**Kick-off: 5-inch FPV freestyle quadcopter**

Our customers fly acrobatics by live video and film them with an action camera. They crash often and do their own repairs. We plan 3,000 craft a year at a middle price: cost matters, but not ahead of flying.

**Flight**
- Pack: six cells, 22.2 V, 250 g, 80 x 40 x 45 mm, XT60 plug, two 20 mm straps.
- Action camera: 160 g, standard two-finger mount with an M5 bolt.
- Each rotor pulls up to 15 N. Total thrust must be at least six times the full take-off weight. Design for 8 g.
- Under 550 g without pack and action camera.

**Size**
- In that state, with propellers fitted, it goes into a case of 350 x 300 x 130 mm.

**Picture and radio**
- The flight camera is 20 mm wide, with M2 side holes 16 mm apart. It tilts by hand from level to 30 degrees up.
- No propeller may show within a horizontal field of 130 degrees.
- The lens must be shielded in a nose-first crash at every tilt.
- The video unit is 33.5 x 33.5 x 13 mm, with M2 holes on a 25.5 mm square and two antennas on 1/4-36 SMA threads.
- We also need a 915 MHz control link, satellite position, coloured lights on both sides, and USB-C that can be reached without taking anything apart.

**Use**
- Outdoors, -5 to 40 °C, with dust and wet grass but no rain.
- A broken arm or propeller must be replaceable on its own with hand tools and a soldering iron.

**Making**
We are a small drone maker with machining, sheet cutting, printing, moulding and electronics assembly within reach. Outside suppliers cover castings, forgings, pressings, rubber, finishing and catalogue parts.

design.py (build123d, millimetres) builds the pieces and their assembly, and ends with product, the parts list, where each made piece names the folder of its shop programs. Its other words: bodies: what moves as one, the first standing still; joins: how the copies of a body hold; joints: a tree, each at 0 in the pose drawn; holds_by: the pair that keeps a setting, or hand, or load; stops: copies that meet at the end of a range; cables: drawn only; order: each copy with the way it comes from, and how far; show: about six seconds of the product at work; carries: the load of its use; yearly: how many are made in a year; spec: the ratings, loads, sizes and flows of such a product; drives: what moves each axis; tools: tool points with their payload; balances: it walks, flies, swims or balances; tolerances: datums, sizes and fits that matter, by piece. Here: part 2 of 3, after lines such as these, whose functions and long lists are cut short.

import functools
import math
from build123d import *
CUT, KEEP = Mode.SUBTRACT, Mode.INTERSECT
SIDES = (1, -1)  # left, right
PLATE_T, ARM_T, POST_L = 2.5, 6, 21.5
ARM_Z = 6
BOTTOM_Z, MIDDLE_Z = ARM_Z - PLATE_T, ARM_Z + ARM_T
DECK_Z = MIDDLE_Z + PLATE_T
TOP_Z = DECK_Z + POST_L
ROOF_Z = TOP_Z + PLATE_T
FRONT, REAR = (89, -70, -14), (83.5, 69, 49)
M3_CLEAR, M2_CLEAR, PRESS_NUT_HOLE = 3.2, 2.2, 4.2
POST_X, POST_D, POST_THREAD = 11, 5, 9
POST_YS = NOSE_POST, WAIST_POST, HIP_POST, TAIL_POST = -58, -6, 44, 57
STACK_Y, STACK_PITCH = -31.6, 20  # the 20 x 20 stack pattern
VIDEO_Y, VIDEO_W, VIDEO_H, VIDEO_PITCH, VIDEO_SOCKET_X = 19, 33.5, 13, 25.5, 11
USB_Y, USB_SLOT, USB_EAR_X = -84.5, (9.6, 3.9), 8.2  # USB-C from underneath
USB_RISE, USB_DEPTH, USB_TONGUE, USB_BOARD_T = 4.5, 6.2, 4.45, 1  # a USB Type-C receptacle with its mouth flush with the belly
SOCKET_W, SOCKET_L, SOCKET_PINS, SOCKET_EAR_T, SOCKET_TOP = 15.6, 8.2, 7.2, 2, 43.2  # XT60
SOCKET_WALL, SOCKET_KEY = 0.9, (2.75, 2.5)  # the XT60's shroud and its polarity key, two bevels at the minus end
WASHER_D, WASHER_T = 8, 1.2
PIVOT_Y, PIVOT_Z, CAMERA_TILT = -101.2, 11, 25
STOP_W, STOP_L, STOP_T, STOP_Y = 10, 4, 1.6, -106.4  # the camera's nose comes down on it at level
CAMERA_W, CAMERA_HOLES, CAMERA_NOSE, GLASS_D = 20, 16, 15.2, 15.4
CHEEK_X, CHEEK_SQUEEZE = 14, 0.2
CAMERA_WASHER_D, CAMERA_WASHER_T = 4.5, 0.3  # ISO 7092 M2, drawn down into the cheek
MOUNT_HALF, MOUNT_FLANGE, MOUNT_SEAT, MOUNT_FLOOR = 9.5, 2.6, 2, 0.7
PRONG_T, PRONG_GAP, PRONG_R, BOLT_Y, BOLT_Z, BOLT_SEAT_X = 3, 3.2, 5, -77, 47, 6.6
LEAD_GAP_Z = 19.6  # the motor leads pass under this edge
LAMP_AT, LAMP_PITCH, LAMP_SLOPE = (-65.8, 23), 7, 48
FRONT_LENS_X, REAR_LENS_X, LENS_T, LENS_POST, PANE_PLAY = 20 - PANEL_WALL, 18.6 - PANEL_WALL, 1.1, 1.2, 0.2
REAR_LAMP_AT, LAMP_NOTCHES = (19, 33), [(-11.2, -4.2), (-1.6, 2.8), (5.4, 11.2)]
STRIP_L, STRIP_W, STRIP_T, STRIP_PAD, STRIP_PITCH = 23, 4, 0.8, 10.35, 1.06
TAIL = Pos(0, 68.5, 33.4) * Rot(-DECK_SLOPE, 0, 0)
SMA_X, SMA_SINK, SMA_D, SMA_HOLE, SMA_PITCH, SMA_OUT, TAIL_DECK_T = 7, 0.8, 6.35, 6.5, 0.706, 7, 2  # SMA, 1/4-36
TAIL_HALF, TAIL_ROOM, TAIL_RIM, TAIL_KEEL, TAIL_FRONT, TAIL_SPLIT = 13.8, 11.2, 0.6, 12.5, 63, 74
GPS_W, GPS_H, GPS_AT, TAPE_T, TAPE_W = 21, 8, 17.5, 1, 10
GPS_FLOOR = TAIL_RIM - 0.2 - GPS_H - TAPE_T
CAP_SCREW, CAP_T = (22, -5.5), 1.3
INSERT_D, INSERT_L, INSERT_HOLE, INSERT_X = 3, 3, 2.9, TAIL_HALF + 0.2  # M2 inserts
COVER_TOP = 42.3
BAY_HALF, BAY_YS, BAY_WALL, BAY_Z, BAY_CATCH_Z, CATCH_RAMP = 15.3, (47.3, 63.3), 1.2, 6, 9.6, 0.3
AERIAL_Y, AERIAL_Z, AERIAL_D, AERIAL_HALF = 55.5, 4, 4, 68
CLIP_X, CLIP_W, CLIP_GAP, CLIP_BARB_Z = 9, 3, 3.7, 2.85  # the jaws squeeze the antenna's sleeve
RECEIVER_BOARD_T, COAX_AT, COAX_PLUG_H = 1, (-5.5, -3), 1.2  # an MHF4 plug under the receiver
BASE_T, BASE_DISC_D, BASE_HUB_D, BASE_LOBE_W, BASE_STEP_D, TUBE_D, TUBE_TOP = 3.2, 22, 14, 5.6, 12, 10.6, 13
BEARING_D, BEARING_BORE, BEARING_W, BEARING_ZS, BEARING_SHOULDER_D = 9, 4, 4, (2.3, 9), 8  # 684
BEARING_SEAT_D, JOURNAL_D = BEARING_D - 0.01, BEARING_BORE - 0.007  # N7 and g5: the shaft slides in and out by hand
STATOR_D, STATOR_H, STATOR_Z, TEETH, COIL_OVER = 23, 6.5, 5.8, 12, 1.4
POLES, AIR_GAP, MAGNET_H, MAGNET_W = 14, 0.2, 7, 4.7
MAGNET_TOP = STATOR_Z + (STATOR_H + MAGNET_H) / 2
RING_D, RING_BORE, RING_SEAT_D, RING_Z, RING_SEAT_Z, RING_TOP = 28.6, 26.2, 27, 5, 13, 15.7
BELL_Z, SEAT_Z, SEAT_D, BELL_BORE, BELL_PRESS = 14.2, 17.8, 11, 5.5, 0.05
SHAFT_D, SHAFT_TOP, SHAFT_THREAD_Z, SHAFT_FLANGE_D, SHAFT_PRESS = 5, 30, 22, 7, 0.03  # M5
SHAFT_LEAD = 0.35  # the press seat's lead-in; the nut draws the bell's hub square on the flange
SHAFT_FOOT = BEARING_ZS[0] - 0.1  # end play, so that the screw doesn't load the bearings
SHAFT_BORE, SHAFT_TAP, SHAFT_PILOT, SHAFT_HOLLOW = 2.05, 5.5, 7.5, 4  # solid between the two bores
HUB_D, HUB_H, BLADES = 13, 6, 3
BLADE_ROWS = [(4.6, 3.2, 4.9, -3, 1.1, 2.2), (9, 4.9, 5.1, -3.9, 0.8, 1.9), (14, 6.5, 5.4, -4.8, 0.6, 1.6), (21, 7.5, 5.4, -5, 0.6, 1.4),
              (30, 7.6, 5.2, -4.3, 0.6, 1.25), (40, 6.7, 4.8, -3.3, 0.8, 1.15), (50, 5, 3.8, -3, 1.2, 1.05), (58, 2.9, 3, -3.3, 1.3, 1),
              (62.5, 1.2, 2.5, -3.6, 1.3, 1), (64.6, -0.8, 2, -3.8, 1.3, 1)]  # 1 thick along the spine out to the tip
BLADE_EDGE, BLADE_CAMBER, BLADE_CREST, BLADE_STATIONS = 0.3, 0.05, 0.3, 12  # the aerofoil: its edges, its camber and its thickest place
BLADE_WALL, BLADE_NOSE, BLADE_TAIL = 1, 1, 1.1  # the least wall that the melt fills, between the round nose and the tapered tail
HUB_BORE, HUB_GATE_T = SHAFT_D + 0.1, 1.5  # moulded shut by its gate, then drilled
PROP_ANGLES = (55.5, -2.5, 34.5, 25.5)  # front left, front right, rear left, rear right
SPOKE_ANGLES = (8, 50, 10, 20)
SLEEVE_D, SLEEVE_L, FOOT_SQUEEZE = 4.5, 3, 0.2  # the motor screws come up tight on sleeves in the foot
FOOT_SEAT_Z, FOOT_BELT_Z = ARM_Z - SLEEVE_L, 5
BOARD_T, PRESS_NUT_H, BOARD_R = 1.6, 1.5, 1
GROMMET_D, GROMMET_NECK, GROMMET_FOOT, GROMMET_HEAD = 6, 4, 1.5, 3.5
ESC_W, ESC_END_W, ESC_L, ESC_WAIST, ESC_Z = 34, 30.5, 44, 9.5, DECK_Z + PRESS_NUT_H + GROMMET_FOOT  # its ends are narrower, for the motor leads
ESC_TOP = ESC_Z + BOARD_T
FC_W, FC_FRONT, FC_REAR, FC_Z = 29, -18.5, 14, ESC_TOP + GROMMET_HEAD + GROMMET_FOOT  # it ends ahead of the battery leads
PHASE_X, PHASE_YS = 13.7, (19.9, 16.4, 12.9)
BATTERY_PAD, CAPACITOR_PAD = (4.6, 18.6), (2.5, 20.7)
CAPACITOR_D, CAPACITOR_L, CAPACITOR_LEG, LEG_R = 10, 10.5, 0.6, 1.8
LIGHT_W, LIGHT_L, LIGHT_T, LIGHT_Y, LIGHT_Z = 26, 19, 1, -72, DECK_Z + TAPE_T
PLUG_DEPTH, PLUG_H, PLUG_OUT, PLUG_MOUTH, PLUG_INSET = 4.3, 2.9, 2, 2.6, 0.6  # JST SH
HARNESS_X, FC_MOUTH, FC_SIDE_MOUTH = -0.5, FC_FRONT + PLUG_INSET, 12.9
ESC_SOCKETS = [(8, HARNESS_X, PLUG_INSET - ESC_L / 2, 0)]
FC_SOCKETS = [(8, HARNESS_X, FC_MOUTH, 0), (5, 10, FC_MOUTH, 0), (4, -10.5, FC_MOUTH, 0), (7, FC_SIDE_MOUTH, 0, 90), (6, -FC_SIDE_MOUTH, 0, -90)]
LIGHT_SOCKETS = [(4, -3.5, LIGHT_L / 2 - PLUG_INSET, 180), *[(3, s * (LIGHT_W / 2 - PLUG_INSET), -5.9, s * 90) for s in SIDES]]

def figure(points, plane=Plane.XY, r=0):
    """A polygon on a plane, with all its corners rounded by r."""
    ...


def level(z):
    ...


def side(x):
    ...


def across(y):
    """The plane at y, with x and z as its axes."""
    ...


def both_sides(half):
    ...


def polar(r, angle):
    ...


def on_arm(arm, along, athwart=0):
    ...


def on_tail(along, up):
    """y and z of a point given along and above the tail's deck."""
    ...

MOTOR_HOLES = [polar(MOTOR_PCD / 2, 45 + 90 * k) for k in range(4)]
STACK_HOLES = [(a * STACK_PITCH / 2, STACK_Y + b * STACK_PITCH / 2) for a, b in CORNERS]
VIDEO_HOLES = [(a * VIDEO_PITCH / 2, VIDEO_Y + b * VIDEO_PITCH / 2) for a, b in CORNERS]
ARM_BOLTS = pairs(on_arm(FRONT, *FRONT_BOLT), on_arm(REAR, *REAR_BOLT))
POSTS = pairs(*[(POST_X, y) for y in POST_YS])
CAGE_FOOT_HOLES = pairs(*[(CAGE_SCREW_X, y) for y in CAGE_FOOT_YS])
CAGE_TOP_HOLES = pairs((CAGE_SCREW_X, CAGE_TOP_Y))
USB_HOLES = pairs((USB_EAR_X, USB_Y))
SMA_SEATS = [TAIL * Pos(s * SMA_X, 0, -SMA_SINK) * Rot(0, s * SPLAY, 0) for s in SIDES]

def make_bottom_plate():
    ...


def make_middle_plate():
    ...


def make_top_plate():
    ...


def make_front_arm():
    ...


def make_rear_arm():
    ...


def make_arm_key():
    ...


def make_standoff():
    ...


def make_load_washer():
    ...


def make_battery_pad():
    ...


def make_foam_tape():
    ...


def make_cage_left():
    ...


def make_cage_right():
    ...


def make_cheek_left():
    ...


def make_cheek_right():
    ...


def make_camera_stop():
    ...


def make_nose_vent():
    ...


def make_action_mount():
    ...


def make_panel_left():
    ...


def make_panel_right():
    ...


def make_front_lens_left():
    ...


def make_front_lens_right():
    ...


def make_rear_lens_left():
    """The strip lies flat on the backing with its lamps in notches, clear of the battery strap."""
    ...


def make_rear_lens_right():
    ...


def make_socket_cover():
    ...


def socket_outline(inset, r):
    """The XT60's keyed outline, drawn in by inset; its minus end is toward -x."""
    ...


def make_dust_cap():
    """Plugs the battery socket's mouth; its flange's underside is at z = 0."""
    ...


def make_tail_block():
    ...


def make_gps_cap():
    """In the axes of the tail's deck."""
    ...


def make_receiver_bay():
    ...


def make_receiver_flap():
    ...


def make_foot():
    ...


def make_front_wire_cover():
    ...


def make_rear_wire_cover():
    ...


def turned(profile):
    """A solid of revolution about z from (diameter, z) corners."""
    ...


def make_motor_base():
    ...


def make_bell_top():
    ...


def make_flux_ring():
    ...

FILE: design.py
def make_motor_shaft():
    foot, journal, seat, point = SHAFT_FOOT, JOURNAL_D, BELL_BORE + SHAFT_PRESS, 0.18 * SHAFT_BORE
    return turned([(2.5, foot), (journal - 0.4, foot), (journal, foot + 0.3), (journal, TUBE_TOP), (5.4, TUBE_TOP), (5.4, TUBE_TOP + 0.4),
                   (SHAFT_FLANGE_D, TUBE_TOP + 0.4), (SHAFT_FLANGE_D, BELL_Z), (seat, BELL_Z), (seat, SEAT_Z - SHAFT_LEAD), (SHAFT_D, SEAT_Z),
                   (SHAFT_D, SHAFT_TOP - 0.5), (SHAFT_D - 1, SHAFT_TOP), (SHAFT_BORE, SHAFT_TOP),
                   (SHAFT_BORE, SHAFT_TOP - SHAFT_HOLLOW + point), (0, SHAFT_TOP - SHAFT_HOLLOW), (0, foot + SHAFT_PILOT),
                   (SHAFT_BORE, foot + SHAFT_PILOT - point), (SHAFT_BORE, foot + SHAFT_TAP), (2.5, foot + SHAFT_TAP)])  # M2.5 below, M5 above


def blade_line(row, share):
    """A point of a blade section's camber line, and the way up from it."""
    _, lead_t, lead_z, trail_t, trail_z, _ = row
    chord = Vector(trail_t - lead_t, trail_z - lead_z)
    up = Vector(chord.Y, -chord.X).normalized()
    return Vector(lead_t, lead_z) + chord * share + up * (4 * BLADE_CAMBER * chord.length * share * (1 - share)), up


def blade_thickness(row, share):
    """A round nose, a body that falls from its crest to the least wall, and a tapered tail."""
    chord, crest = math.dist(row[1:3], row[3:5]), row[5]
    body = crest + (BLADE_WALL - crest) * ((share - BLADE_CREST) / (1 - BLADE_CREST)) ** 2
    nose = 1 - max(0, 1 - share * chord / BLADE_NOSE) ** 2.5
    tail = 1 - max(0, 1 - (1 - share) * chord / BLADE_TAIL) ** 2
    return BLADE_EDGE + (body - BLADE_EDGE) * nose * tail


def blade_section(row):
    shares = [(1 - math.cos(math.pi * k / BLADE_STATIONS)) / 2 for k in range(BLADE_STATIONS + 1)]
    upper, lower = [[blade_line(row, share)[0] + Vector(0, way * blade_thickness(row, share) / 2 / blade_line(row, share)[1].Y) for share in shares]
                    for way in SIDES]
    with BuildSketch(side(row[0])) as section:
        with BuildLine():
            Spline(upper)
            Line(upper[-1], lower[-1])
            Spline(lower[::-1])
            Line(lower[0], upper[0])
        make_face()
    return section.sketch


@functools.cache
def blade():
    with BuildPart() as part:
        loft([blade_section(row) for row in BLADE_ROWS])
    return part.part


@functools.cache
def propeller_blank():
    """The anticlockwise propeller as moulded."""
    with BuildPart() as propeller:
        with BuildSketch():
            Circle(HUB_D / 2)
        extrude(amount=HUB_H, taper=0.6)
        with PolarLocations(0, BLADES):
            add(blade())
        add(turned([(0, 0), (HUB_BORE - 0.4, 0), (HUB_BORE - 0.6, HUB_H - HUB_GATE_T), (0, HUB_H - HUB_GATE_T)]), mode=CUT)
    return propeller.part


@functools.cache
def make_propeller_ccw():
    with BuildPart() as propeller:
        add(propeller_blank())
        with Locations((0, 0, HUB_H)):
            CounterSinkHole(HUB_BORE / 2, HUB_BORE / 2 + 0.3, counter_sink_angle=90)
    return propeller.part


def make_propeller_cw():
    with BuildPart() as propeller:
        add(make_propeller_ccw())
        mirror(about=Plane.XZ, mode=Mode.REPLACE)
    return propeller.part


# ---- Boards

def board(half, thick, corner=BOARD_R, holes=False):
    """half: the corners of its left side, from front to back."""
    with BuildPart() as part:
        extrude(figure(both_sides(half), r=corner), thick)
        if holes:
            with Locations((0, 0, thick)):
                with GridLocations(STACK_PITCH, STACK_PITCH, 2, 2):
                    Hole(GROMMET_NECK / 2)
    return part.part


def make_speed_controller():
    rear = [(ESC_W / 2, ESC_WAIST), (ESC_END_W / 2, ESC_WAIST + (ESC_W - ESC_END_W) / 2), (ESC_END_W / 2, ESC_L / 2)]
    return board([*[(x, -y) for x, y in rear[::-1]], *rear], BOARD_T, holes=True)


def make_flight_controller():
    return board([(FC_W / 2, FC_FRONT), (FC_W / 2, FC_REAR)], BOARD_T, holes=True)


def make_light_board():
    return board([(LIGHT_W / 2, -LIGHT_L / 2), (LIGHT_W / 2, LIGHT_L / 2)], LIGHT_T)


def make_light_strip():
    return board([(STRIP_L / 2, -STRIP_W / 2), (STRIP_L / 2, STRIP_W / 2)], STRIP_T, 0.5)


def make_grommet():
    neck = GROMMET_FOOT + BOARD_T
    return turned([(3, 0), (GROMMET_D - 1, 0), (GROMMET_D, 0.7), (GROMMET_D, GROMMET_FOOT), (GROMMET_NECK, GROMMET_FOOT), (GROMMET_NECK, neck),
                   (GROMMET_D, neck), (GROMMET_D, neck + GROMMET_HEAD), (3, neck + GROMMET_HEAD)])


# ---- Bought parts

def make_stator():
    with BuildPart() as core:
        with BuildSketch(level(STATOR_Z)):
            Circle(STATOR_D / 2)
            Circle(STATOR_D / 2 - 0.7, mode=CUT)
            with PolarLocations(STATOR_D / 2, TEETH, 180 / TEETH):
                Rectangle(3, 1.3, mode=CUT)
            with PolarLocations(8.6, TEETH):
                Rectangle(5, 1.7)
            Circle(6.6)
            Circle(TUBE_D / 2 + 0.02, mode=CUT)
        extrude(amount=STATOR_H)
    return core.part


def make_winding():
    foot = STATOR_Z - COIL_OVER
    with BuildPart() as coil:
        extrude(figure([(6.8, -1.6), (10.5, -2.4), (10.5, 2.4), (6.8, 1.6)], level(foot)), STATOR_H + 2 * COIL_OVER)
        chamfer([e for e in coil.edges() if abs(e.center().X - 8.65) < 0.01], 0.8)
        with Locations((8.6, 0, STATOR_Z + STATOR_H / 2)):
            Box(5, 1.7, STATOR_H, mode=CUT)
    with BuildPart() as winding:
        with PolarLocations(0, TEETH):
            add(coil.part)
        add(turned([(12.6, foot - 0.3), (15, foot - 0.3), (15, foot + 0.6), (12.6, foot + 0.6)]))  # the links between the coils
        with Locations((-9.2, 0, foot / 2 + 0.2)):
            Box(3.6, 5.8, foot)  # sleeve over the joints of the three leads
    return winding.part


def make_magnet():
    with BuildPart() as magnet:
        with BuildSketch(level(MAGNET_TOP)):
            Circle(RING_BORE / 2 - 0.02)
            Circle(STATOR_D / 2 + AIR_GAP, mode=CUT)
            Rectangle(RING_BORE, MAGNET_W, align=(Align.MIN, Align.CENTER), mode=KEEP)
        extrude(amount=-MAGNET_H)
    return magnet.part


def make_bearing_inner():
    return turned([(BEARING_BORE, 0), (5.6, 0), (5.6, 1.4), (5, 1.7), (5, 2.3), (5.6, 2.6), (5.6, BEARING_W), (BEARING_BORE, BEARING_W)])


def make_bearing_outer():
    """With its shields and its row of balls, which runs in the inner ring's groove."""
    balls = [(5.7, 2.6), (5.1, 2.3), (5.1, 1.7), (5.7, 1.4)]
    return turned([(7.6, 0), (BEARING_D, 0), (BEARING_D, BEARING_W), (7.6, BEARING_W), (7.6, BEARING_W - 0.3), (5.7, BEARING_W - 0.3), *balls, (5.7, 0.3), (7.6, 0.3)])


def screw(head, d, length, key, top, depth):
    """head: (diameter, z) from the bearing face to the crown; key: the socket across flats."""
    with BuildPart() as part:
        add(turned([(0, -length), (0.77 * d, -length), (d, 0.12 * d - length), *head, (0, top)]))
        with BuildSketch(level(top)):
            RegularPolygon(key / 2, 6, major_radius=False)
        extrude(amount=-depth, mode=CUT)
    return part.part


@functools.cache
def make_button_screw(d, length):
    across_head, high, key = {2.5: (4.7, 1.4, 1.5), 3: (5.7, 1.65, 2), 5: (9.5, 2.75, 3)}[d]
    crown = [(across_head * f, high * h) for f, h in ((1, 0), (1, 0.15), (0.91, 0.4), (0.72, 0.74), (0.46, 1))]
    return screw([(d, 0), *crown], d, length, key, high, 0.65 * high)


def make_countersunk_screw():
    return screw([(3, -1.86), (6.72, 0)], 3, 8, 2, 0, 1.2)


@functools.cache
def make_cap_screw(length):
    return screw([(2, 0), (3.8, 0), (3.8, 1.8), (3.5, 2)], 2, length, 1.5, 2, 1.2)


def make_insert():
    return turned([(2, -INSERT_L), (INSERT_D, -INSERT_L), (INSERT_D, 0), (2, 0)])


def nut(d, flats, high, foot=0):
    with BuildPart() as part:
        with BuildSketch(level(foot)):
            RegularPolygon(flats / 2, 6, major_radius=False)
        extrude(amount=high)
        ease = 0.06 * flats
        add(turned([(d, foot), (flats, foot), (1.16 * flats, foot + ease), (1.16 * flats, foot + high - ease), (flats, foot + high), (d, foot + high)]), mode=KEEP)
    return part.part


def make_propeller_nut():
    with BuildPart() as part:
        add(nut(SHAFT_D, 8, 3.6, 0.6))
        add(turned([(SHAFT_D, 0), (11.4, 0), (11.4, 0.6), (7.9, 1.3), (7.9, 5.1), (7.3, 5.8), (6.2, 6), (SHAFT_D, 6)]))
    return part.part


def make_lock_nut():
    with BuildPart() as part:
        add(nut(3, 5.5, 2.4))
        add(turned([(3, 2.4), (5.2, 2.4), (5.2, 3.5), (4.4, 4), (3, 4)]))
    return part.part


def make_press_nut():
    return turned([(3, -0.9), (PRESS_NUT_HOLE, -0.9), (PRESS_NUT_HOLE, 0), (6.3, 0), (6.3, PRESS_NUT_H), (3, PRESS_NUT_H)])


def make_shaft_washer():
    return turned([(2.7, 0), (6, 0), (6, 0.5), (2.7, 0.5)])


def make_foot_sleeve():
    return turned([(M3_CLEAR, 0), (SLEEVE_D, 0), (SLEEVE_D, SLEEVE_L), (M3_CLEAR, SLEEVE_L)])


def make_camera_washer():
    return turned([(M2_CLEAR, 0), (CAMERA_WASHER_D, 0), (CAMERA_WASHER_D, CAMERA_WASHER_T), (M2_CLEAR, CAMERA_WASHER_T)])


def make_camera():
    """The pivot screws' axis is x; it looks toward -y."""
    middle = CAMERA_HOLES / 2
    with BuildPart() as camera:
        extrude(figure([(-4, -3), (2.9, -3), (9.5, 0.6), (9.5, 17.5), (8, 19), (-4, 19)], side(0)), CAMERA_W / 2, both=True)
        with BuildSketch(across(-4)):
            with Locations((0, middle)):
                RectangleRounded(CAMERA_W - 0.4, 22.6, 7.5)
        extrude(amount=CAMERA_NOSE - 4)
        chamfer(camera.faces().sort_by(Axis.Y)[0].edges(), 0.6)
        with Locations(across(-CAMERA_NOSE)):
            with Locations((0, middle)):
                Cylinder(GLASS_D / 2, 3, mode=CUT)
        with Locations(*[side(s * CAMERA_W / 2) for s in SIDES]):
            with Locations((0, 0), (0, CAMERA_HOLES)):
                Cylinder(1, 6, mode=CUT)  # M2
    return camera.part


def make_camera_glass():
    with BuildPart() as glass:
        with BuildSketch(Plane.XZ):
            with BuildLine():
                Polyline((0, 1.4), (0, 0), (GLASS_D / 2, 0), (GLASS_D / 2, 0.6))
                TangentArc((0, 1.4), (GLASS_D / 2, 0.6), tangent=(1, 0))
            make_face()
        revolve()
    return glass.part


def make_video_unit():
    with BuildPart() as unit:
        with BuildSketch():
            RectangleRounded(VIDEO_W, VIDEO_W, 2.5)
        extrude(amount=VIDEO_H)
        with Locations(*[(s * VIDEO_W / 2, -3, 6.2) for s in SIDES]):
            with GridLocations(0, 1.7, 1, 8):
                Box(2, 0.9, 4.2, mode=CUT)  # cooling fins
        with Locations(*[(s * VIDEO_W / 2, 0, z) for s in SIDES for z in (9.8, 11.4)]):
            Box(1, 22, 0.7, mode=CUT)
        with Locations((0, 3, VIDEO_H)):
            with GridLocations(2.4, 0, 9, 1):
                Box(1.2, 20, 1, mode=CUT)
        with Locations((VIDEO_SOCKET_X, -11, VIDEO_H + 1), (0, -11, VIDEO_H + 1)):
            Box(6, 5, 2.4)  # sockets of the harness and of the camera lead
        with GridLocations(VIDEO_PITCH, VIDEO_PITCH, 2, 2):
            Cylinder(1, 9, mode=CUT)  # M2
    return unit.part


def make_gps():
    with BuildPart() as gps:
        with BuildSketch():
            RectangleRounded(GPS_W, GPS_W, 1)
        extrude(amount=GPS_H / 2)
        with BuildSketch(level(GPS_H / 2)):
            RectangleRounded(18, 18, 2)  # patch antenna
        extrude(amount=GPS_H / 2)
    return gps.part


def make_receiver():
    with BuildPart() as receiver:
        with BuildSketch():
            RectangleRounded(16, 10, 1)
        extrude(amount=-RECEIVER_BOARD_T)
        with BuildSketch(level(-RECEIVER_BOARD_T)):
            with Locations(COAX_AT):
                Circle(1)
            with Locations((2, -3)):
                Rectangle(10, 3.4)  # radio and processor
        extrude(amount=-COAX_PLUG_H)
    return receiver.part


def make_receiver_antenna():
    half = [(0, -AERIAL_HALF), (1.6, -AERIAL_HALF), (1.6, -18.5), (3, -18), (AERIAL_D, -14)]
    with BuildPart() as antenna:
        add(turned([*half, *[(d, -z) for d, z in half[::-1]]]))
        with BuildSketch():
            SlotOverall(AERIAL_D + 2, AERIAL_D, rotation=90)  # the T's body stands between the clips
        extrude(amount=CLIP_X - CLIP_W / 2 - 0.1, both=True)
    return antenna.part


def make_usb_extension():
    """Its two threaded spacers stand on z = 0."""
    with BuildPart() as usb:
        with BuildSketch(level(USB_RISE)):
            RectangleRounded(2 * USB_EAR_X + 4.4, 7, 1)
        extrude(amount=USB_BOARD_T)
        with BuildSketch():
            with GridLocations(2 * USB_EAR_X, 0, 2, 1):
                Circle(1.8)
                Circle(1, mode=CUT)  # M2
        extrude(amount=USB_RISE)
        with BuildSketch(level(-PLATE_T)):
            SlotOverall(9, 3.2)
        extrude(amount=PLATE_T + USB_RISE)
        with BuildSketch(level(-PLATE_T)):
            SlotOverall(8.34, 2.56)  # USB Type-C
        extrude(amount=USB_DEPTH, mode=CUT)
        with BuildSketch(level(USB_DEPTH - PLATE_T)):
            Rectangle(6.7, 0.7)
        extrude(amount=-USB_TONGUE)
    return usb.part


def make_battery_socket():
    """XT60 panel plug; its ears lie on z = 0."""
    top = SOCKET_TOP - ROOF_Z
    with BuildPart() as socket:
        extrude(level(-5) * socket_outline(0, 1), top + 5)
        with BuildSketch():
            RectangleRounded(26.8, SOCKET_L, 1)
            with GridLocations(2 * POST_X, 0, 2, 1):
                Circle(M3_CLEAR / 2, mode=CUT)
        extrude(amount=SOCKET_EAR_T)
        extrude(level(top) * socket_outline(SOCKET_WALL, 0.8), -8, mode=CUT)
        with Locations((0, 0, -3)):
            with GridLocations(SOCKET_PINS, 0, 2, 1):
                Cylinder(1.75, 13)  # pins above, solder cups below
    return socket.part


def make_capacitor():
    """It lies along y; its two legs, 5 apart, are bent down into the board, whose top is z = 0."""
    length, d = CAPACITOR_L, CAPACITOR_D
    with BuildPart() as capacitor:
        with Locations(Pos(0, LEG_R, LEG_R) * Rot(-90, 0, 0)):
            add(turned([(0, 0), (d, 0), (d, 1.5), (d - 0.8, 2), (d, 2.5), (d, length - 0.5), (d - 1, length), (0, length)]))
        with BuildSketch():
            with GridLocations(2 * CAPACITOR_PAD[0], 0, 2, 1):
                Circle(CAPACITOR_LEG / 2)
        revolve(axis=Axis((0, LEG_R, 0), (-1, 0, 0)), revolution_arc=90)
    return capacitor.part


def make_sma_socket():
    """z = 0 is the outer face of the deck."""
    with BuildPart() as socket:
        add(turned([(0, -9), (2.6, -9), (2.6, -6), (5, -6), (5, -3), (SMA_D, -3), (SMA_D, SMA_OUT - 0.5), (SMA_D - 0.8, SMA_OUT), (0, SMA_OUT)]))
        add(nut(4, 8, 1.8, -TAIL_DECK_T - 1.8))
    return socket.part


def make_antenna_nut():
    with BuildPart() as part:
        add(nut(SMA_D, 8, 6, 5))
        add(turned([(SMA_D, 3.5), (7.6, 3.5), (7.6, 11.5), (0, 11.5), (0, SMA_OUT), (SMA_D, SMA_OUT)]))
    return part.part


def make_antenna_stem():
    return turned([(0, 11.5), (6, 11.5), (5.8, 19), (4.8, 20.5), (4.6, 28), (3.6, 29.5), (3.6, 72), (5.6, 72.5), (6, 75), (0, 75)])


def make_antenna_cap():
    with BuildPart() as cap:
        add(turned([(0, 75), (11, 75), (11.5, 76.5), (14.2, 77.5), (14.2, 89.5), (0, 89.5)]))
        fillet(cap.edges().group_by(Axis.Z)[-1], 2)
    return cap.part


@functools.cache
def make_socket(ways):
    """JST SH; its mouth is at y = 0 and faces -y."""
    with BuildPart() as socket:
        Box(ways + 2, PLUG_DEPTH, PLUG_H, align=(Align.CENTER, Align.MIN, Align.MIN))
        with Locations((0, 0, PLUG_H / 2)):
            Box(ways + 0.6, 6, 1.9, mode=CUT)
    return socket.part


@functools.cache
def make_plug(ways):
    with BuildPart() as plug:
        with Locations((0, 1.5, PLUG_H / 2)):
            Box(ways + 0.64, 3, 1.9)
        with Locations((0, -PLUG_OUT / 2, PLUG_H / 2)):
            Box(ways + 1, PLUG_OUT, 2.5)
    return plug.part


# ---- Places

OVER = Rot(180, 0, 0)
ROTORS = ["front left", "front right", "rear left", "rear right"]
ARMS = [Pos(s * x, y, 0) * Rot(0, 0, heading if s > 0 else 180 - heading) for x, y, heading in (FRONT, REAR) for s in SIDES]
MOTORS = [place * Pos(0, 0, MIDDLE_Z) for place in ARMS]
BELLS = [Pos(place.position) * Rot(0, 0, angle) for place, angle in zip(MOTORS, SPOKE_ANGLES)]
PROPS = [Pos(place.position) * Pos(0, 0, SEAT_Z) * Rot(0, 0, angle) for place, angle in zip(MOTORS, PROP_ANGLES)]
CAMERA = Pos(0, PIVOT_Y, PIVOT_Z) * Rot(-CAMERA_TILT, 0, 0)
ESC, FC, LIGHT = Pos(0, STACK_Y, ESC_Z), Pos(0, STACK_Y, FC_Z), Pos(0, LIGHT_Y, LIGHT_Z)
SOCKETS = [(ways, place * Pos(x, y, thick) * Rot(0, 0, turn))
           for place, thick, sockets in ((ESC, BOARD_T, ESC_SOCKETS), (FC, BOARD_T, FC_SOCKETS), (LIGHT, LIGHT_T, LIGHT_SOCKETS))
           for ways, x, y, turn in sockets]
STRIPS = [Location(Plane((s * (x - LENS_T - STRIP_T), *at), x_dir=(0, *polar(1, slope)), z_dir=(s, 0, 0)))
          for x, at, slope in ((FRONT_LENS_X - LENS_POST, LAMP_AT, LAMP_SLOPE), (REAR_LENS_X, REAR_LAMP_AT, 0)) for s in SIDES]
WASHER_HOLES = [*ARM_BOLTS, *POSTS[:4]]
HEAD_Z = BOTTOM_Z - WASHER_T
RECEIVER_Y, RECEIVER_TOP = sum(BAY_YS) / 2, MIDDLE_Z - BAY_WALL - TAPE_T

if __name__ == "__main__":
    front_arm, rear_arm, foot, standoff, washer = make_front_arm(), make_rear_arm(), make_foot(), make_standoff(), make_load_washer()
    front_cover, rear_cover, grommet, tape, strip = make_front_wire_cover(), make_rear_wire_cover(), make_grommet(), make_foam_tape(), make_light_strip()
    base, stator, winding, magnet = make_motor_base(), make_stator(), make_winding(), make_magnet()
    ring, bell, shaft, shaft_washer = make_flux_ring(), make_bell_top(), make_motor_shaft(), make_shaft_washer()
    inner_ring, outer_ring, ccw, cw = make_bearing_inner(), make_bearing_outer(), make_propeller_ccw(), make_propeller_cw()
    prop_nut, press_nut, stack_nut, sma_nut = make_propeller_nut(), make_press_nut(), make_lock_nut(), nut(SMA_D, 8, 1.6)
    csk, insert, camera_washer, sleeve = make_countersunk_screw(), make_insert(), make_camera_washer(), make_foot_sleeve()
    sma, antenna_nut, stem, antenna_cap = make_sma_socket(), make_antenna_nut(), make_antenna_stem(), make_antenna_cap()
    assembly = Compound(children=[
        Pos(0, 0, BOTTOM_Z) * make_bottom_plate(),  # Bottom plate-1
        Pos(0, 0, MIDDLE_Z) * make_middle_plate(),  # Middle plate-1
        Pos(0, 0, TOP_Z) * make_top_plate(),  # Top plate-1
        Pos(0, STACK_Y, ARM_Z) * make_arm_key(),  # Arm key-1
        Pos(0, 0, ARM_Z) * front_arm,  # Front arm-1
        Pos(0, 0, MIDDLE_Z) * Rot(0, 180, 0) * front_arm,  # Front arm-2
        Pos(0, 0, ARM_Z) * rear_arm,  # Rear arm-1
        Pos(0, 0, MIDDLE_Z) * Rot(0, 180, 0) * rear_arm,  # Rear arm-2
        *[Pos(x, y, DECK_Z) * standoff for x, y in POSTS],  # Standoff
        *[Pos(x, y, DECK_Z) * press_nut for x, y in ARM_BOLTS + STACK_HOLES],  # Press nut
        *[Pos(x, y, BOTTOM_Z) * OVER * washer for x, y in WASHER_HOLES],  # Load washer
        *[Pos(x, y, HEAD_Z) * OVER * make_button_screw(3, 14) for x, y in ARM_BOLTS],  # Arm screw
        *[Pos(x, y, HEAD_Z) * OVER * make_button_screw(3, 18) for x, y in POSTS[:4]],  # Root screw
        *[Pos(x, y, BOTTOM_Z) * OVER * make_button_screw(3, 30) for x, y in STACK_HOLES],  # Stack screw
        *[Pos(x, y, BOTTOM_Z) * OVER * make_button_screw(3, 8) for x, y in CAGE_FOOT_HOLES],  # Frame screw
        *[Pos(x, y, MIDDLE_Z) * OVER * make_button_screw(3, 8) for x, y in POSTS[4:6]],  # Frame screw
        *[Pos(x, y, MIDDLE_Z - BAY_WALL) * OVER * make_button_screw(3, 10) for x, y in POSTS[6:]],  # Bay screw
        *[Pos(x, y, ROOF_Z) * csk for x, y in POSTS[2:6]],  # Flush screw
        *[Pos(x, y, ROOF_Z + MOUNT_SEAT) * make_button_screw(3, 10) for x, y in CAGE_TOP_HOLES + POSTS[:2]],  # Top screw
        *[Pos(x, y, COVER_TOP) * make_button_screw(3, 12) for x, y in POSTS[6:]],  # Socket screw
        Pos(0, 0, ROOF_Z) * make_battery_pad(),  # Battery pad-1
        Location() * make_cage_left(),  # Cage left-1
        Location() * make_cage_right(),  # Cage right-1
        Location() * make_cheek_left(),  # Cheek left-1
        Location() * make_cheek_right(),  # Cheek right-1
        Pos(0, STOP_Y, ARM_Z) * make_camera_stop(),  # Camera stop-1
        CAMERA * make_camera(),  # Camera-1
        CAMERA * Pos(0, 1.5 - CAMERA_NOSE, CAMERA_HOLES / 2) * Rot(90, 0, 0) * make_camera_glass(),  # Camera glass-1
        *[Pos(s * CHEEK_X, PIVOT_Y, PIVOT_Z) * Rot(0, s * 90, 0) * make_cap_screw(6) for s in SIDES],  # Camera screw
        *[Pos(s * CHEEK_X, PIVOT_Y, PIVOT_Z) * Rot(0, -s * 90, 0) * camera_washer for s in SIDES],  # Camera washer
        Location() * make_nose_vent(),  # Nose vent-1
        Location() * make_action_mount(),  # Action camera mount-1
        Pos(BOLT_SEAT_X, BOLT_Y, BOLT_Z) * Rot(0, 90, 0) * Rot(0, 0, 30) * nut(5, 8, 2.5),  # Mount nut-1
        Pos(-BOLT_SEAT_X, BOLT_Y, BOLT_Z) * Rot(0, -90, 0) * make_button_screw(5, 16),  # Mount bolt-1
        Location() * make_panel_left(),  # Side panel left-1
        Location() * make_panel_right(),  # Side panel right-1
        Location() * make_front_lens_left(),  # Front lens left-1
        Location() * make_front_lens_right(),  # Front lens right-1
        Location() * make_rear_lens_left(),  # Rear lens left-1
        Location() * make_rear_lens_right(),  # Rear lens right-1
        *[place * strip for place in STRIPS],  # Light strip
        Pos(0, TAIL_POST, ROOF_Z) * make_battery_socket(),  # Battery socket-1
        Location() * make_socket_cover(),  # Socket cover-1

        Pos(0, TAIL_POST, SOCKET_TOP) * make_dust_cap(),  # Dust cap-1
        Location() * make_tail_block(),  # Tail block-1
        TAIL * make_gps_cap(),  # GPS cap-1
        *[Pos(s * (TAIL_HALF + 0.35 + CAP_T), *on_tail(*CAP_SCREW)) * Rot(0, s * 90, 0) * make_cap_screw(4) for s in SIDES],  # Cap screw
        *[Pos(s * INSERT_X, *on_tail(*CAP_SCREW)) * Rot(0, s * 90, 0) * insert for s in SIDES],  # Insert
        TAIL * Pos(0, GPS_AT, GPS_FLOOR + TAPE_T) * make_gps(),  # GPS-1
        TAIL * Pos(0, GPS_AT + 3, GPS_FLOOR) * tape,  # Foam tape-1
        Pos(0, LIGHT_Y, DECK_Z) * tape,  # Foam tape-2
        Pos(0, RECEIVER_Y, RECEIVER_TOP) * tape,  # Foam tape-3
        *[place * sma for place in SMA_SEATS],  # SMA socket
        *[place * sma_nut for place in SMA_SEATS],  # SMA nut
        *[place * antenna_nut for place in SMA_SEATS],  # Antenna nut
        *[place * stem for place in SMA_SEATS],  # Antenna stem
        *[place * antenna_cap for place in SMA_SEATS],  # Antenna cap
        Location() * make_receiver_bay(),  # Receiver bay-1
        Location() * make_receiver_flap(),  # Receiver flap-1
        Pos(0, RECEIVER_Y, RECEIVER_TOP) * make_receiver(),  # Receiver-1
        Pos(0, AERIAL_Y, AERIAL_Z) * Rot(0, 90, 0) * make_receiver_antenna(),  # Receiver antenna-1
        Pos(0, VIDEO_Y, DECK_Z) * make_video_unit(),  # Video unit-1
        *[Pos(x, y, MIDDLE_Z) * OVER * make_cap_screw(6) for x, y in VIDEO_HOLES],  # Video screw
        Pos(0, USB_Y, ARM_Z) * make_usb_extension(),  # USB extension-1
        *[Pos(x, y, BOTTOM_Z) * OVER * make_cap_screw(6) for x, y in USB_HOLES],  # USB screw
        ESC * make_speed_controller(),  # Speed controller-1
        FC * make_flight_controller(),  # Flight controller-1
        LIGHT * make_light_board(),  # Light board-1
        *[Pos(x, y, z - GROMMET_FOOT) * grommet for z in (ESC_Z, FC_Z) for x, y in STACK_HOLES],  # Grommet
        *[Pos(x, y, FC_Z + BOARD_T + GROMMET_HEAD) * stack_nut for x, y in STACK_HOLES],  # Stack nut
        ESC * Pos(0, CAPACITOR_PAD[1], BOARD_T) * make_capacitor(),  # Capacitor-1
        *[place * make_socket(8) for ways, place in SOCKETS if ways == 8],  # Socket 8-way
        *[place * make_socket(7) for ways, place in SOCKETS if ways == 7],  # Socket 7-way
        *[place * make_socket(6) for ways, place in SOCKETS if ways == 6],  # Socket 6-way
        *[place * make_socket(5) for ways, place in SOCKETS if ways == 5],  # Socket 5-way
        *[place * make_socket(4) for ways, place in SOCKETS if ways == 4],  # Socket 4-way
        *[place * make_socket(3) for ways, place in SOCKETS if ways == 3],  # Socket 3-way
        *[place * make_plug(8) for ways, place in SOCKETS if ways == 8],  # Plug 8-way
        *[place * make_plug(7) for ways, place in SOCKETS if ways == 7],  # Plug 7-way
        *[place * make_plug(6) for ways, place in SOCKETS if ways == 6],  # Plug 6-way
        *[place * make_plug(5) for ways, place in SOCKETS if ways == 5],  # Plug 5-way
        *[place * make_plug(4) for ways, place in SOCKETS if ways == 4],  # Plug 4-way
        *[place * make_plug(3) for ways, place in SOCKETS if ways == 3],  # Plug 3-way
        *[place * foot for place in ARMS],  # Foot
        *[place * Pos(x, y, FOOT_SEAT_Z) * sleeve for place in ARMS for x, y in MOTOR_HOLES],  # Foot sleeve
        *[place * front_cover for place in MOTORS[:2]],  # Front wire cover
        *[place * rear_cover for place in MOTORS[2:]],  # Rear wire cover
        *[place * Pos(x, y, FOOT_SEAT_Z) * OVER * make_button_screw(3, 12) for place in ARMS for x, y in MOTOR_HOLES],  # Motor screw
        *[place * base for place in MOTORS],  # Motor base
        *[place * stator for place in MOTORS],  # Stator
        *[place * winding for place in MOTORS],  # Winding
        *[place * Pos(0, 0, z) * outer_ring for place in MOTORS for z in BEARING_ZS],  # Bearing outer ring
        *[place * Pos(0, 0, z) * inner_ring for place in MOTORS for z in BEARING_ZS],  # Bearing inner ring
        *[place * shaft for place in BELLS],  # Motor shaft
        *[place * bell for place in BELLS],  # Bell top
        *[place * ring for place in BELLS],  # Flux ring
        *[place * Rot(0, 0, 360 / POLES * k) * magnet for place in BELLS for k in range(POLES)],  # Magnet
        *[place * Pos(0, 0, SHAFT_FOOT) * OVER * shaft_washer for place in BELLS],  # Shaft washer
        *[place * Pos(0, 0, SHAFT_FOOT - 0.5) * OVER * make_button_screw(2.5, 4) for place in BELLS],  # Shaft screw
        *[place * ccw for place in (PROPS[0], PROPS[3])],  # Propeller CCW
        *[place * cw for place in PROPS[1:3]],  # Propeller CW
        *[place * Pos(0, 0, HUB_H) * prop_nut for place in PROPS],  # Propeller nut
    ])


# ---- The product

UP, DOWN, LEFT, RIGHT, FORE, AFT = [0, 0, 1], [0, 0, -1], [1, 0, 0], [-1, 0, 0], [0, -1, 0], [0, 1, 0]
PROPELLERS = ["Propeller CCW-1", "Propeller CW-1", "Propeller CW-2", "Propeller CCW-2"]
SPINS = (1, -1, -1, 1)  # the front propellers turn outward
ARM_NAMES = ["Front arm-1", "Front arm-2", "Rear arm-1", "Rear arm-2"]
COVER_NAMES = ["Front wire cover-1", "Front wire cover-2", "Rear wire cover-1", "Rear wire cover-2"]
HANDS = (("left", LEFT, RIGHT), ("right", RIGHT, LEFT))
CARBON, BLACK, SMOKED, MILKY = "#353537 plastic", "#2c2c2e plastic", "#a9a2a2 plastic", "white plastic"


def copies(name, first, last=None):
    return [f"{name}-{k}" for k in range(first, (last or first) + 1)]


def made(folder, material, finish, **more):
    return {"folder": folder, "material": material, "finish": finish, **more}


def bought(name, material, finish, grams, *threads):
    return {"bought": name, "material": material, "finish": finish, "grams": grams, **({"threads": list(threads)} if threads else {})}


def standard(name, finish="blackened steel"):
    return {"bought": name, "finish": finish}


def thread(d, pitch, start, end, male=False):
    return {"male": male, "d": d, "pitch": pitch, "from": list(start), "to": list(end)}


def put(names, way=None, travel=20):
    step = {"put": [names] if isinstance(names, str) else names}
    return {**step, "from": list(way), "travel": travel} if way else step


def axis_of(place, local=(0, 0, 1)):
    return list((place * Pos(local)).position - place.position)


def magnets(n):
    return copies("Magnet", POLES * (n - 1) + 1, POLES * n)


def rotor(n):
    return [f"{name}-{n}" for name in ("Motor shaft", "Bell top", "Flux ring", "Shaft washer", "Shaft screw", "Propeller nut")] + [
        PROPELLERS[n - 1], *copies("Bearing inner ring", 2 * n - 1, 2 * n), *magnets(n)]


def motor_joins(n):
    return [[f"Stator-{n}", f"Motor base-{n}", "glue"], [f"Bell top-{n}", f"Flux ring-{n}", "press"], [f"Motor shaft-{n}", f"Bell top-{n}", "press"],
            *[[name, f"Motor base-{n}", "press"] for name in copies("Bearing outer ring", 2 * n - 1, 2 * n)],
            *[[name, f"Foot-{n}", "press"] for name in copies("Foot sleeve", 4 * n - 3, 4 * n)],
            *[[name, f"Flux ring-{n}", "glue"] for name in magnets(n)],
            [f"Shaft screw-{n}", f"Motor shaft-{n}", "glue"], *[[name, f"Motor base-{n}", "glue"] for name in copies("Motor screw", 4 * n - 3, 4 * n)],  # thread locker
            [COVER_NAMES[n - 1], ARM_NAMES[n - 1], "glue"]]  # double-sided tape


def motor_steps(n):
    bearing = lambda k: [f"Bearing outer ring-{k}", f"Bearing inner ring-{k}"]
    # The finished bell is balanced to grade G6.3 with a dab of putty under the magnets
    return [{"group": f"bell {n}", "steps": [put(f"Flux ring-{n}"), put(f"Bell top-{n}", UP, 8), put(f"Motor shaft-{n}", DOWN, 30), put(magnets(n), DOWN, 12)]},
            {"group": f"motor {n}", "steps": [put(f"Motor base-{n}"), put(bearing(2 * n - 1), DOWN, 10), put(bearing(2 * n), UP, 10),
                                              put([f"Stator-{n}", f"Winding-{n}"], UP, 16), put(f"@bell {n}", UP, 16),
                                              put(f"Shaft washer-{n}", DOWN, 6), put(f"Shaft screw-{n}", DOWN, 10)]},
            {"group": f"foot {n}", "steps": [put(f"Foot-{n}"), put(copies("Foot sleeve", 4 * n - 3, 4 * n), UP, 10)]},
            put(f"@motor {n}", UP, 10), put(f"@foot {n}", DOWN, 10), put(copies("Motor screw", 4 * n - 3, 4 * n), DOWN, 16)]


def washer_steps(name, first_washer, travel):
    """Each load washer rides up on the head of its screw."""
    groups = [{"group": f"{name} {k}", "steps": [put(f"{name}-{k}"), put(f"Load washer-{first_washer + k - 1}", UP, travel)]} for k in range(1, 5)]
    return [step for group in groups for step in (group, put("@" + group["group"], DOWN, travel))]


def panel_steps(k, hand, inward):
    lenses = [f"Front lens {hand}-1", f"Rear lens {hand}-1"]
    return [{"group": f"{hand} panel", "steps": [put(f"Side panel {hand}-1"), put(lenses, inward, 14), put([f"Light strip-{k}", f"Light strip-{k + 2}"], inward, 14)]},
            put(f"@{hand} panel", UP, 40)]


def cable(d, *points, finish="black rubber", s=1):
    """points: (place, direction) or (place, direction, body); s = -1 mirrors it to the right side."""
    flip = lambda v: [s * v[0], v[1], v[2]]
    return {"d": d, "finish": finish, "through": [[body[0] if body else "frame", flip(tuple(at)), flip(tuple(way))] for at, way, *body in points]}


def lead(cores, *points, s=1, colours=("red", "black", "white", "yellow", "green", "blue", "black")):
    """Thin wires side by side; points: place, direction and the step from one wire to the next. On the right side their order is reversed."""
    return [cable(WIRE_D, *[(Vector(at) + Vector(*step) * s * (k - (cores - 1) / 2), way) for at, way, step in points], finish=f"{colours[k]} rubber", s=s)
            for k in range(cores)]


def phase_lead(arm, mouth, k, s):
    """20 AWG, from the winding under the wire cover, over the press nut and under the panel's edge to a pad on top of the speed controller."""
    v, inward, way = 1.9 * (k - 1), polar(-1, arm[2]), -1 if arm is FRONT else 1
    pad_y = STACK_Y + way * PHASE_YS[k if arm is FRONT else 2 - k]
    run = [(-11, 13.1, 0), (mouth + 6, 13.05, 0), (mouth, 13.85, 0.4), (mouth - 8.5, 17.4, 0.1)]
    skew = 0.6 if arm is FRONT else -0.8
    climb = [((x, pad_y - skew * (x - PHASE_X), z), (-1, skew, rise)) for x, z, rise in ((18.2, LEAD_GAP_Z - 1.05, 0.55), (PHASE_X, ESC_TOP + 0.95, -0.05))]
    return cable(1.8, *[((*on_arm(arm, u, v), z), (*inward, rise)) for u, z, rise in run], *climb, s=s)


def plug_end(k, pin=0):
    """Where a wire leaves the k-th plug, and its way."""
    place = SOCKETS[k][1]
    return (place * Pos(pin, -PLUG_OUT, PLUG_H / 2)).position, axis_of(place, (0, -1, 0))


def into(end):
    return end[0], [-v for v in end[1]]


def strip_end(k, way):
    """The three pads at one end of the k-th strip, on its back."""
    return (STRIPS[k] * Pos(way * STRIP_PAD, 0, -WIRE_D / 2)).position, axis_of(STRIPS[k], (1, 0, 0)), axis_of(STRIPS[k], (0, STRIP_PITCH, 0))


def battery_lead(s, colour):
    """12 AWG: a quarter circle up from its hole, then over the video unit to the socket."""
    rise = LEAD_Z - ESC_TOP
    bend = [((BATTERY_PAD[0], BATTERY_Y + rise - y, ESC_TOP + z), (0, z, y)) for y, z in (polar(rise, angle) for angle in (0, 45, 90))]
    return cable(4, *bend, ((SOCKET_PINS / 2, TAIL_POST - 1.7, LEAD_Z - 0.4), AFT), finish=f"{colour} rubber", s=s)


def side_lead(cores, s, *points, **more):
    """From a plug at the flight controller's side, aft between the waist standoff and the panel, and on to the top of the video unit."""
    x, z = FC_SIDE_MOUTH + PLUG_OUT, FC_Z + BOARD_T + PLUG_H / 2
    return lead(cores, ((x, STACK_Y, z), LEFT, AFT), ((x + 1.8, STACK_Y + 1.8, z), AFT, (0, 1, -0.1)), ((16.2, -18, z + 0.5), AFT, (0, 0, -WIRE_D)),
                ((15.2, -5, UNIT_TOP), (-0.2, 1, 0), (-0.2, 0, -0.5)), ((VIDEO_SOCKET_X, VIDEO_Y - 13.5, UNIT_TOP), AFT, TURNED), *points, s=s, **more)


def strip_leads(s):
    """From its plug on the light board to the front strip, in a loop that lets the panel lift off its standoffs,
    and from that strip to the rear one, outside the straps' way."""
    plug, _ = plug_end(7)
    pads, _, pitch = strip_end(0, -1)
    loop = [(plug, LEFT, AFT), (plug + Vector(2.4, 0, 2.4), UP, AFT), (plug + Vector(2, -0.2, 8), UP, (0, WIRE_D, 0)),
            ((15.7, -75.3, 28.8), (-0.3, 1, 0), (0, 0, -WIRE_D)), ((15, -72.5, 26), DOWN, (0, -WIRE_D, 0)), (pads, DOWN, pitch)]
    run = [(at, AFT, (0, 0, WIRE_D)) for at in ((15.8, -52, 33), (16.6, -44, 33), (16.6, -20, 33), (14.8, 0, 33))]
    return [core for points in (loop, (strip_end(0, 1), *run, strip_end(2, -1)))
            for core in lead(3, *points, s=s, colours=("red", "white", "black"))]


def aerial_lead():
    """0.8 coaxial cable, once round the bay: slack to plug it in and to open the flap."""
    x, y, z = COAX_AT[0], RECEIVER_Y + COAX_AT[1], RECEIVER_TOP - RECEIVER_BOARD_T - COAX_PLUG_H / 2
    turns = [((9, AERIAL_Y - 0.5), LEFT), ((11.8, 57.8), AFT), ((9, 60.5), RIGHT), ((-8.5, 60.5), RIGHT), ((-12.5, 56.4), FORE), ((-8.5, y), LEFT), ((x - 1, y), LEFT)]
    return cable(0.8, ((0, AERIAL_Y, AERIAL_Z + AERIAL_D / 2), (0.3, 0, 1)), ((3.2, AERIAL_Y, z), LEFT), *[((*at, z), way) for at, way in turns])


WIRE_D = 0.55
FLAT, TURNED = (WIRE_D, 0, 0), (-WIRE_D, 0, 0)
BATTERY_Y, LEAD_Z, UNIT_TOP = STACK_Y + BATTERY_PAD[1], 31.6, DECK_Z + VIDEO_H + 1.1
WAYS = [ways for ways, _ in SOCKETS]
PLUGGED = [f"{ways}-way-{WAYS[:k + 1].count(ways)}" for k, ways in enumerate(WAYS)]
CARRIERS = [name for name, sockets in (("Speed controller-1", ESC_SOCKETS), ("Flight controller-1", FC_SOCKETS), ("Light board-1", LIGHT_SOCKETS)) for _ in sockets]


def sockets_on(name):
    return [f"Socket {copy}" for copy, carrier in zip(PLUGGED, CARRIERS) if carrier == name]


product = {
    "name": "5-inch FPV freestyle quadcopter",
    "yearly": 3000,
    "pieces": {
        "Bottom plate": made("bottom_plate", "phenolic laminate", CARBON),
        "Middle plate": made("middle_plate", "phenolic laminate", CARBON),
        "Top plate": made("top_plate", "phenolic laminate", CARBON),
        "Arm key": made("arm_key", "phenolic laminate", CARBON),
        "Front arm": made("front_arm", "phenolic laminate", CARBON),
        "Rear arm": made("rear_arm", "phenolic laminate", CARBON),
        "Standoff": made("standoff", "aluminium 6061-T6", "black anodised",
                         threads=[thread(3, 0.5, (0, 0, 0), (0, 0, POST_THREAD)), thread(3, 0.5, (0, 0, POST_L), (0, 0, POST_L - POST_THREAD))]),
        "Load washer": made("load_washer", "aluminium 6061-T6", "black anodised"),
        "Battery pad": made("battery_pad", "rubber", "#48484a rubber"),
        "Foam tape": made("foam_tape", "foam", "black foam"),
        "Cage left": made("cage_left", "aluminium 7075-T6", "aluminium"),
        "Cage right": made("cage_right", "aluminium 7075-T6", "aluminium"),
        "Cheek left": made("cheek_left", "silicone", "black rubber"),
        "Cheek right": made("cheek_right", "silicone", "black rubber"),
        "Camera stop": made("camera_stop", "phenolic laminate", CARBON),
        "Nose vent": made("nose_vent", "ABS", BLACK),
        "Action camera mount": made("action_mount", "TPU", BLACK),
        "Side panel left": made("panel_left", "ABS", BLACK),
        "Side panel right": made("panel_right", "ABS", BLACK),
        "Front lens left": made("front_lens_left", "PC", MILKY),
        "Front lens right": made("front_lens_right", "PC", MILKY),
        "Rear lens left": made("rear_lens_left", "PC", MILKY),
        "Rear lens right": made("rear_lens_right", "PC", MILKY),
        "Socket cover": made("socket_cover", "ABS", BLACK),
        "Dust cap": made("dust_cap", "TPU", BLACK),
        "Tail block": made("tail_block", "ABS", BLACK),
        "GPS cap": made("gps_cap", "ABS", BLACK),
        "Receiver bay": made("receiver_bay", "ABS", BLACK),
        "Receiver flap": made("receiver_flap", "PP", BLACK),
        "Foot": made("foot", "TPU", BLACK),
        "Front wire cover": made("front_wire_cover", "PC", "#54484a plastic"),  # covers and propellers are smoked and see-through
        "Rear wire cover": made("rear_wire_cover", "PC", "#54484a plastic"),
        "Propeller CCW": made("propeller_ccw", "PC", SMOKED),
        "Propeller CW": made("propeller_cw", "PC", SMOKED),
        "Motor base": made("motor_base", "aluminium 7075-T6", "aluminium"),
        "Bell top": made("bell_top", "aluminium 7075-T6", "red anodised"),
        "Flux ring": made("flux_ring", "free-cutting steel 11SMnPb30", "nickel"),
        "Motor shaft": made("motor_shaft", "stainless steel 420", "stainless steel"),
        "Speed controller": made("speed_controller", "FR4", "black"),
        "Flight controller": made("flight_controller", "FR4", "black"),
        "Light board": made("light_board", "FR4", "black"),
        "Light strip": made("light_strip", "FR4", "white"),
        "Stator": bought("frameless brushless motor 2306.5, 1900 KV, 25.2 V 45 A, wound stator", "silicon steel", "dark green paint", 8),
        "Winding": bought("frameless brushless motor 2306.5, 1900 KV, 25.2 V 45 A, wound stator", "copper", "copper", 6.5),
        "Magnet": bought("arc magnet N52SH, 4.7 x 7 x 1.4", "neodymium", "nickel", 0.35),
        "Bearing outer ring": {"bought": "BEARING 684"},
        "Bearing inner ring": {"bought": "BEARING 684"},
        "Shaft washer": standard("ISO7089 M2.5", "brass"),
        "Shaft screw": standard("ISO7380 M2.5x4"),
        "Propeller nut": bought("low flanged nylon-insert lock nut M5", "steel", "blackened steel", 1.6, thread(5, 0.8, (0, 0, 0), (0, 0, 6))),
        "Motor screw": standard("ISO7380 M3x12"),
        "Foot sleeve": bought("plain spacer for M3, 4.5 x 3.2 x 3", "brass", "nickel", 0.2),
        "Arm screw": standard("ISO7380 M3x14"),
        "Root screw": standard("ISO7380 M3x18"),
        "Stack screw": standard("ISO7380 M3x30"),
        "Frame screw": standard("ISO7380 M3x8"),
        "Bay screw": standard("ISO7380 M3x10"),
        "Top screw": standard("ISO7380 M3x10", "nickel"),
        "Socket screw": standard("ISO7380 M3x12"),
        "Flush screw": standard("ISO10642 M3x8", "nickel"),
        "Camera screw": standard("ISO4762 M2x6"),
        "Video screw": standard("ISO4762 M2x6"),
        "USB screw": standard("ISO4762 M2x6"),
        "Cap screw": standard("ISO4762 M2x4"),
        "Insert": standard("INSERT M2x3", "brass"),
        "Camera washer": bought("small plain washer ISO 7092 M2", "steel", "blackened steel", 0.03),
        "Mount bolt": standard("ISO7380 M5x16"),
        "Mount nut": standard("ISO4035 M5"),
        "Stack nut": standard("ISO10511 M3"),
        "Press nut": standard("CLINCH M3"),
        "Grommet": bought("silicone damping grommet M3 for a 4 mm hole", "silicone", "black rubber", 0.15),
        "Camera": bought("digital FPV camera, 20 mm wide, 1/1.3 inch", "aluminium", "#2e2e30 paint", 15.5,
                         *[thread(2, 0.4, (s * CAMERA_W / 2, 0, z), (s * (CAMERA_W / 2 - 3), 0, z)) for s in SIDES for z in (0, CAMERA_HOLES)]),
        "Camera glass": bought("digital FPV camera, 20 mm wide, 1/1.3 inch", "glass", "#050507 plastic", 0.9),
        "Video unit": bought("digital video transmitter 5.8 GHz, 7.4 to 26.4 V, 10 W", "aluminium", "dark grey paint", 15.6,
                             *[thread(2, 0.4, (x, y - VIDEO_Y, 0), (x, y - VIDEO_Y, 4.5)) for x, y in VIDEO_HOLES]),
        "GPS": bought("GPS module with compass, 21 x 21, 5 V", "ceramic", "#c9b79a plastic", 7.8),
        "Receiver": bought("radio receiver module 915 MHz, 5 V", "FR4", "#1c1c1c plastic", 1),
        "Receiver antenna": bought("T antenna 915 MHz", "TPE", BLACK, 2.5),  # wires in a soft sleeve
        "USB extension": bought("USB-C extension board with upright socket and two M2 spacers", "FR4", "steel", 1.8,
                                *[thread(2, 0.4, (x, 0, 0), (x, 0, USB_RISE)) for x, _ in USB_HOLES]),
        "Battery socket": bought("XT60 panel connector, 60 A lasting, 180 A in bursts", "nylon", BLACK, 5),
        "Capacitor": bought("polymer hybrid capacitor 470 uF 35 V, 15 milliohm, 10 x 10.5", "aluminium", "#24242c plastic", 1.8),
        "SMA socket": bought("SMA bulkhead connector on a coaxial pigtail", "brass", "gold", 2.8, thread(SMA_D, SMA_PITCH, (0, 0, -TAIL_DECK_T), (0, 0, SMA_OUT), male=True)),
        "SMA nut": bought("SMA panel nut 1/4-36", "brass", "gold", 0.3, thread(SMA_D, SMA_PITCH, (0, 0, 0), (0, 0, 1.6))),
        "Antenna nut": bought("circularly polarised antenna 5.8 GHz, SMA", "brass", "gold", 2.2, thread(SMA_D, SMA_PITCH, (0, 0, 3.5), (0, 0, SMA_OUT))),
        "Antenna stem": bought("circularly polarised antenna 5.8 GHz, SMA", "coaxial cable", BLACK, 2.8),
        "Antenna cap": bought("circularly polarised antenna 5.8 GHz, SMA", "PC", "#3a3a40 plastic", 2.5),
        **{f"Socket {n}-way": bought(f"JST SH connector socket, {n} ways", "nylon", MILKY, 0.03 * n) for n in sorted(set(WAYS))},
        **{f"Plug {n}-way": bought(f"JST SH keyed plug, {n} ways", "nylon", MILKY, 0.02 * n) for n in sorted(set(WAYS))},
    },
    "bodies": {"frame": ["Bottom plate-1"], **{f"{name} rotor": rotor(n) for n, name in enumerate(ROTORS, 1)},
               "camera": ["Camera-1", "Camera glass-1", *copies("Camera screw", 1, 2), *copies("Camera washer", 1, 2)]},
    "joins": [
        *[join for n in range(1, 5) for join in motor_joins(n)],
        *[[name, "Middle plate-1", "press"] for name in copies("Press nut", 1, 8)],
        *[[name, "Tail block-1", "press"] for name in copies("Insert", 1, 2)],  # knurled and set in hot
        *[[name, "Camera-1", "glue"] for name in copies("Camera screw", 1, 2)],  # thread locker, as on the next four
        *[[f"Top screw-{k}", name, "glue"] for k, name in enumerate(("Cage left-1", "Cage right-1", *copies("Standoff", 1, 2)), 1)],
        *[[f"{end} lens {hand}-1", f"Side panel {hand}-1", "glue"] for end in ("Front", "Rear") for hand, _, _ in HANDS],
        *[[f"Light strip-{k}", f"{name}-1", "glue"] for k, name in enumerate(("Front lens left", "Front lens right", "Rear lens left", "Rear lens right"), 1)],
        *[[f"Foam tape-{k}", name, "glue"] for k, both in enumerate((("GPS-1", "Tail block-1"), ("Light board-1", "Middle plate-1"), ("Receiver-1", "Receiver bay-1")), 1) for name in both],
        ["Battery pad-1", "Top plate-1", "glue"],  # pad and foam tape are self-adhesive
        ["Camera stop-1", "Bottom plate-1", "glue"],
        ["Capacitor-1", "Speed controller-1", "solder"],  # a bead of silicone ties its can to the board's edge
        ["Mount nut-1", "Action camera mount-1", "press"], ["Dust cap-1", "Battery socket-1", "press"],  # soft, pushed in and pulled out by hand
        ["Receiver flap-1", "Receiver bay-1", "snap"], ["Receiver antenna-1", "Receiver flap-1", "snap"],
        *[[f"Socket {copy}", carrier, "solder"] for copy, carrier in zip(PLUGGED, CARRIERS)],
        # The plugs come out by hand and are held by friction ribs
        *[[f"Plug {copy}", f"Socket {copy}", "press"] for copy in PLUGGED],
    ],
    "joints": [
        *[{"name": name, "type": "hinge", "on": "frame", "moves": f"{name} rotor", "at": list(place.position), "axis": UP} for name, place in zip(ROTORS, MOTORS)],
        {"name": "camera tilt", "type": "hinge", "on": "frame", "moves": "camera", "at": [0, PIVOT_Y, PIVOT_Z], "axis": RIGHT, "range": [-25, 10],
         "holds_by": ["Camera screw-1", "Cheek left-1"]},
    ],
    # The camera tilts from level to 35 degrees up
    "stops": [{"joint": "camera tilt", "at": end, "between": ["Camera-1", stop]} for end, stop in ((-25, "Camera stop-1"), (10, "Bottom plate-1"))],
    # Direct drive: 0.005 N m an ampere, 24 A lasting and 40 A at full throttle; 30,000 rpm with the propeller
    "drives": [{"joint": name, "by": [f"Stator-{n}", f"Flux ring-{n}"], "rated": 0.12, "peak": 0.2, "speed": 180000} for n, name in enumerate(ROTORS, 1)],
    "tools": [{"on": "Action camera mount-1", "at": [0, BOLT_Y, BOLT_Z], "payload_kg": 0.16}],
    "carries": [{"on": ["Battery pad-1"], "newtons": 20}],  # a 250 g pack at 8 g
    "balances": True,  # it flies
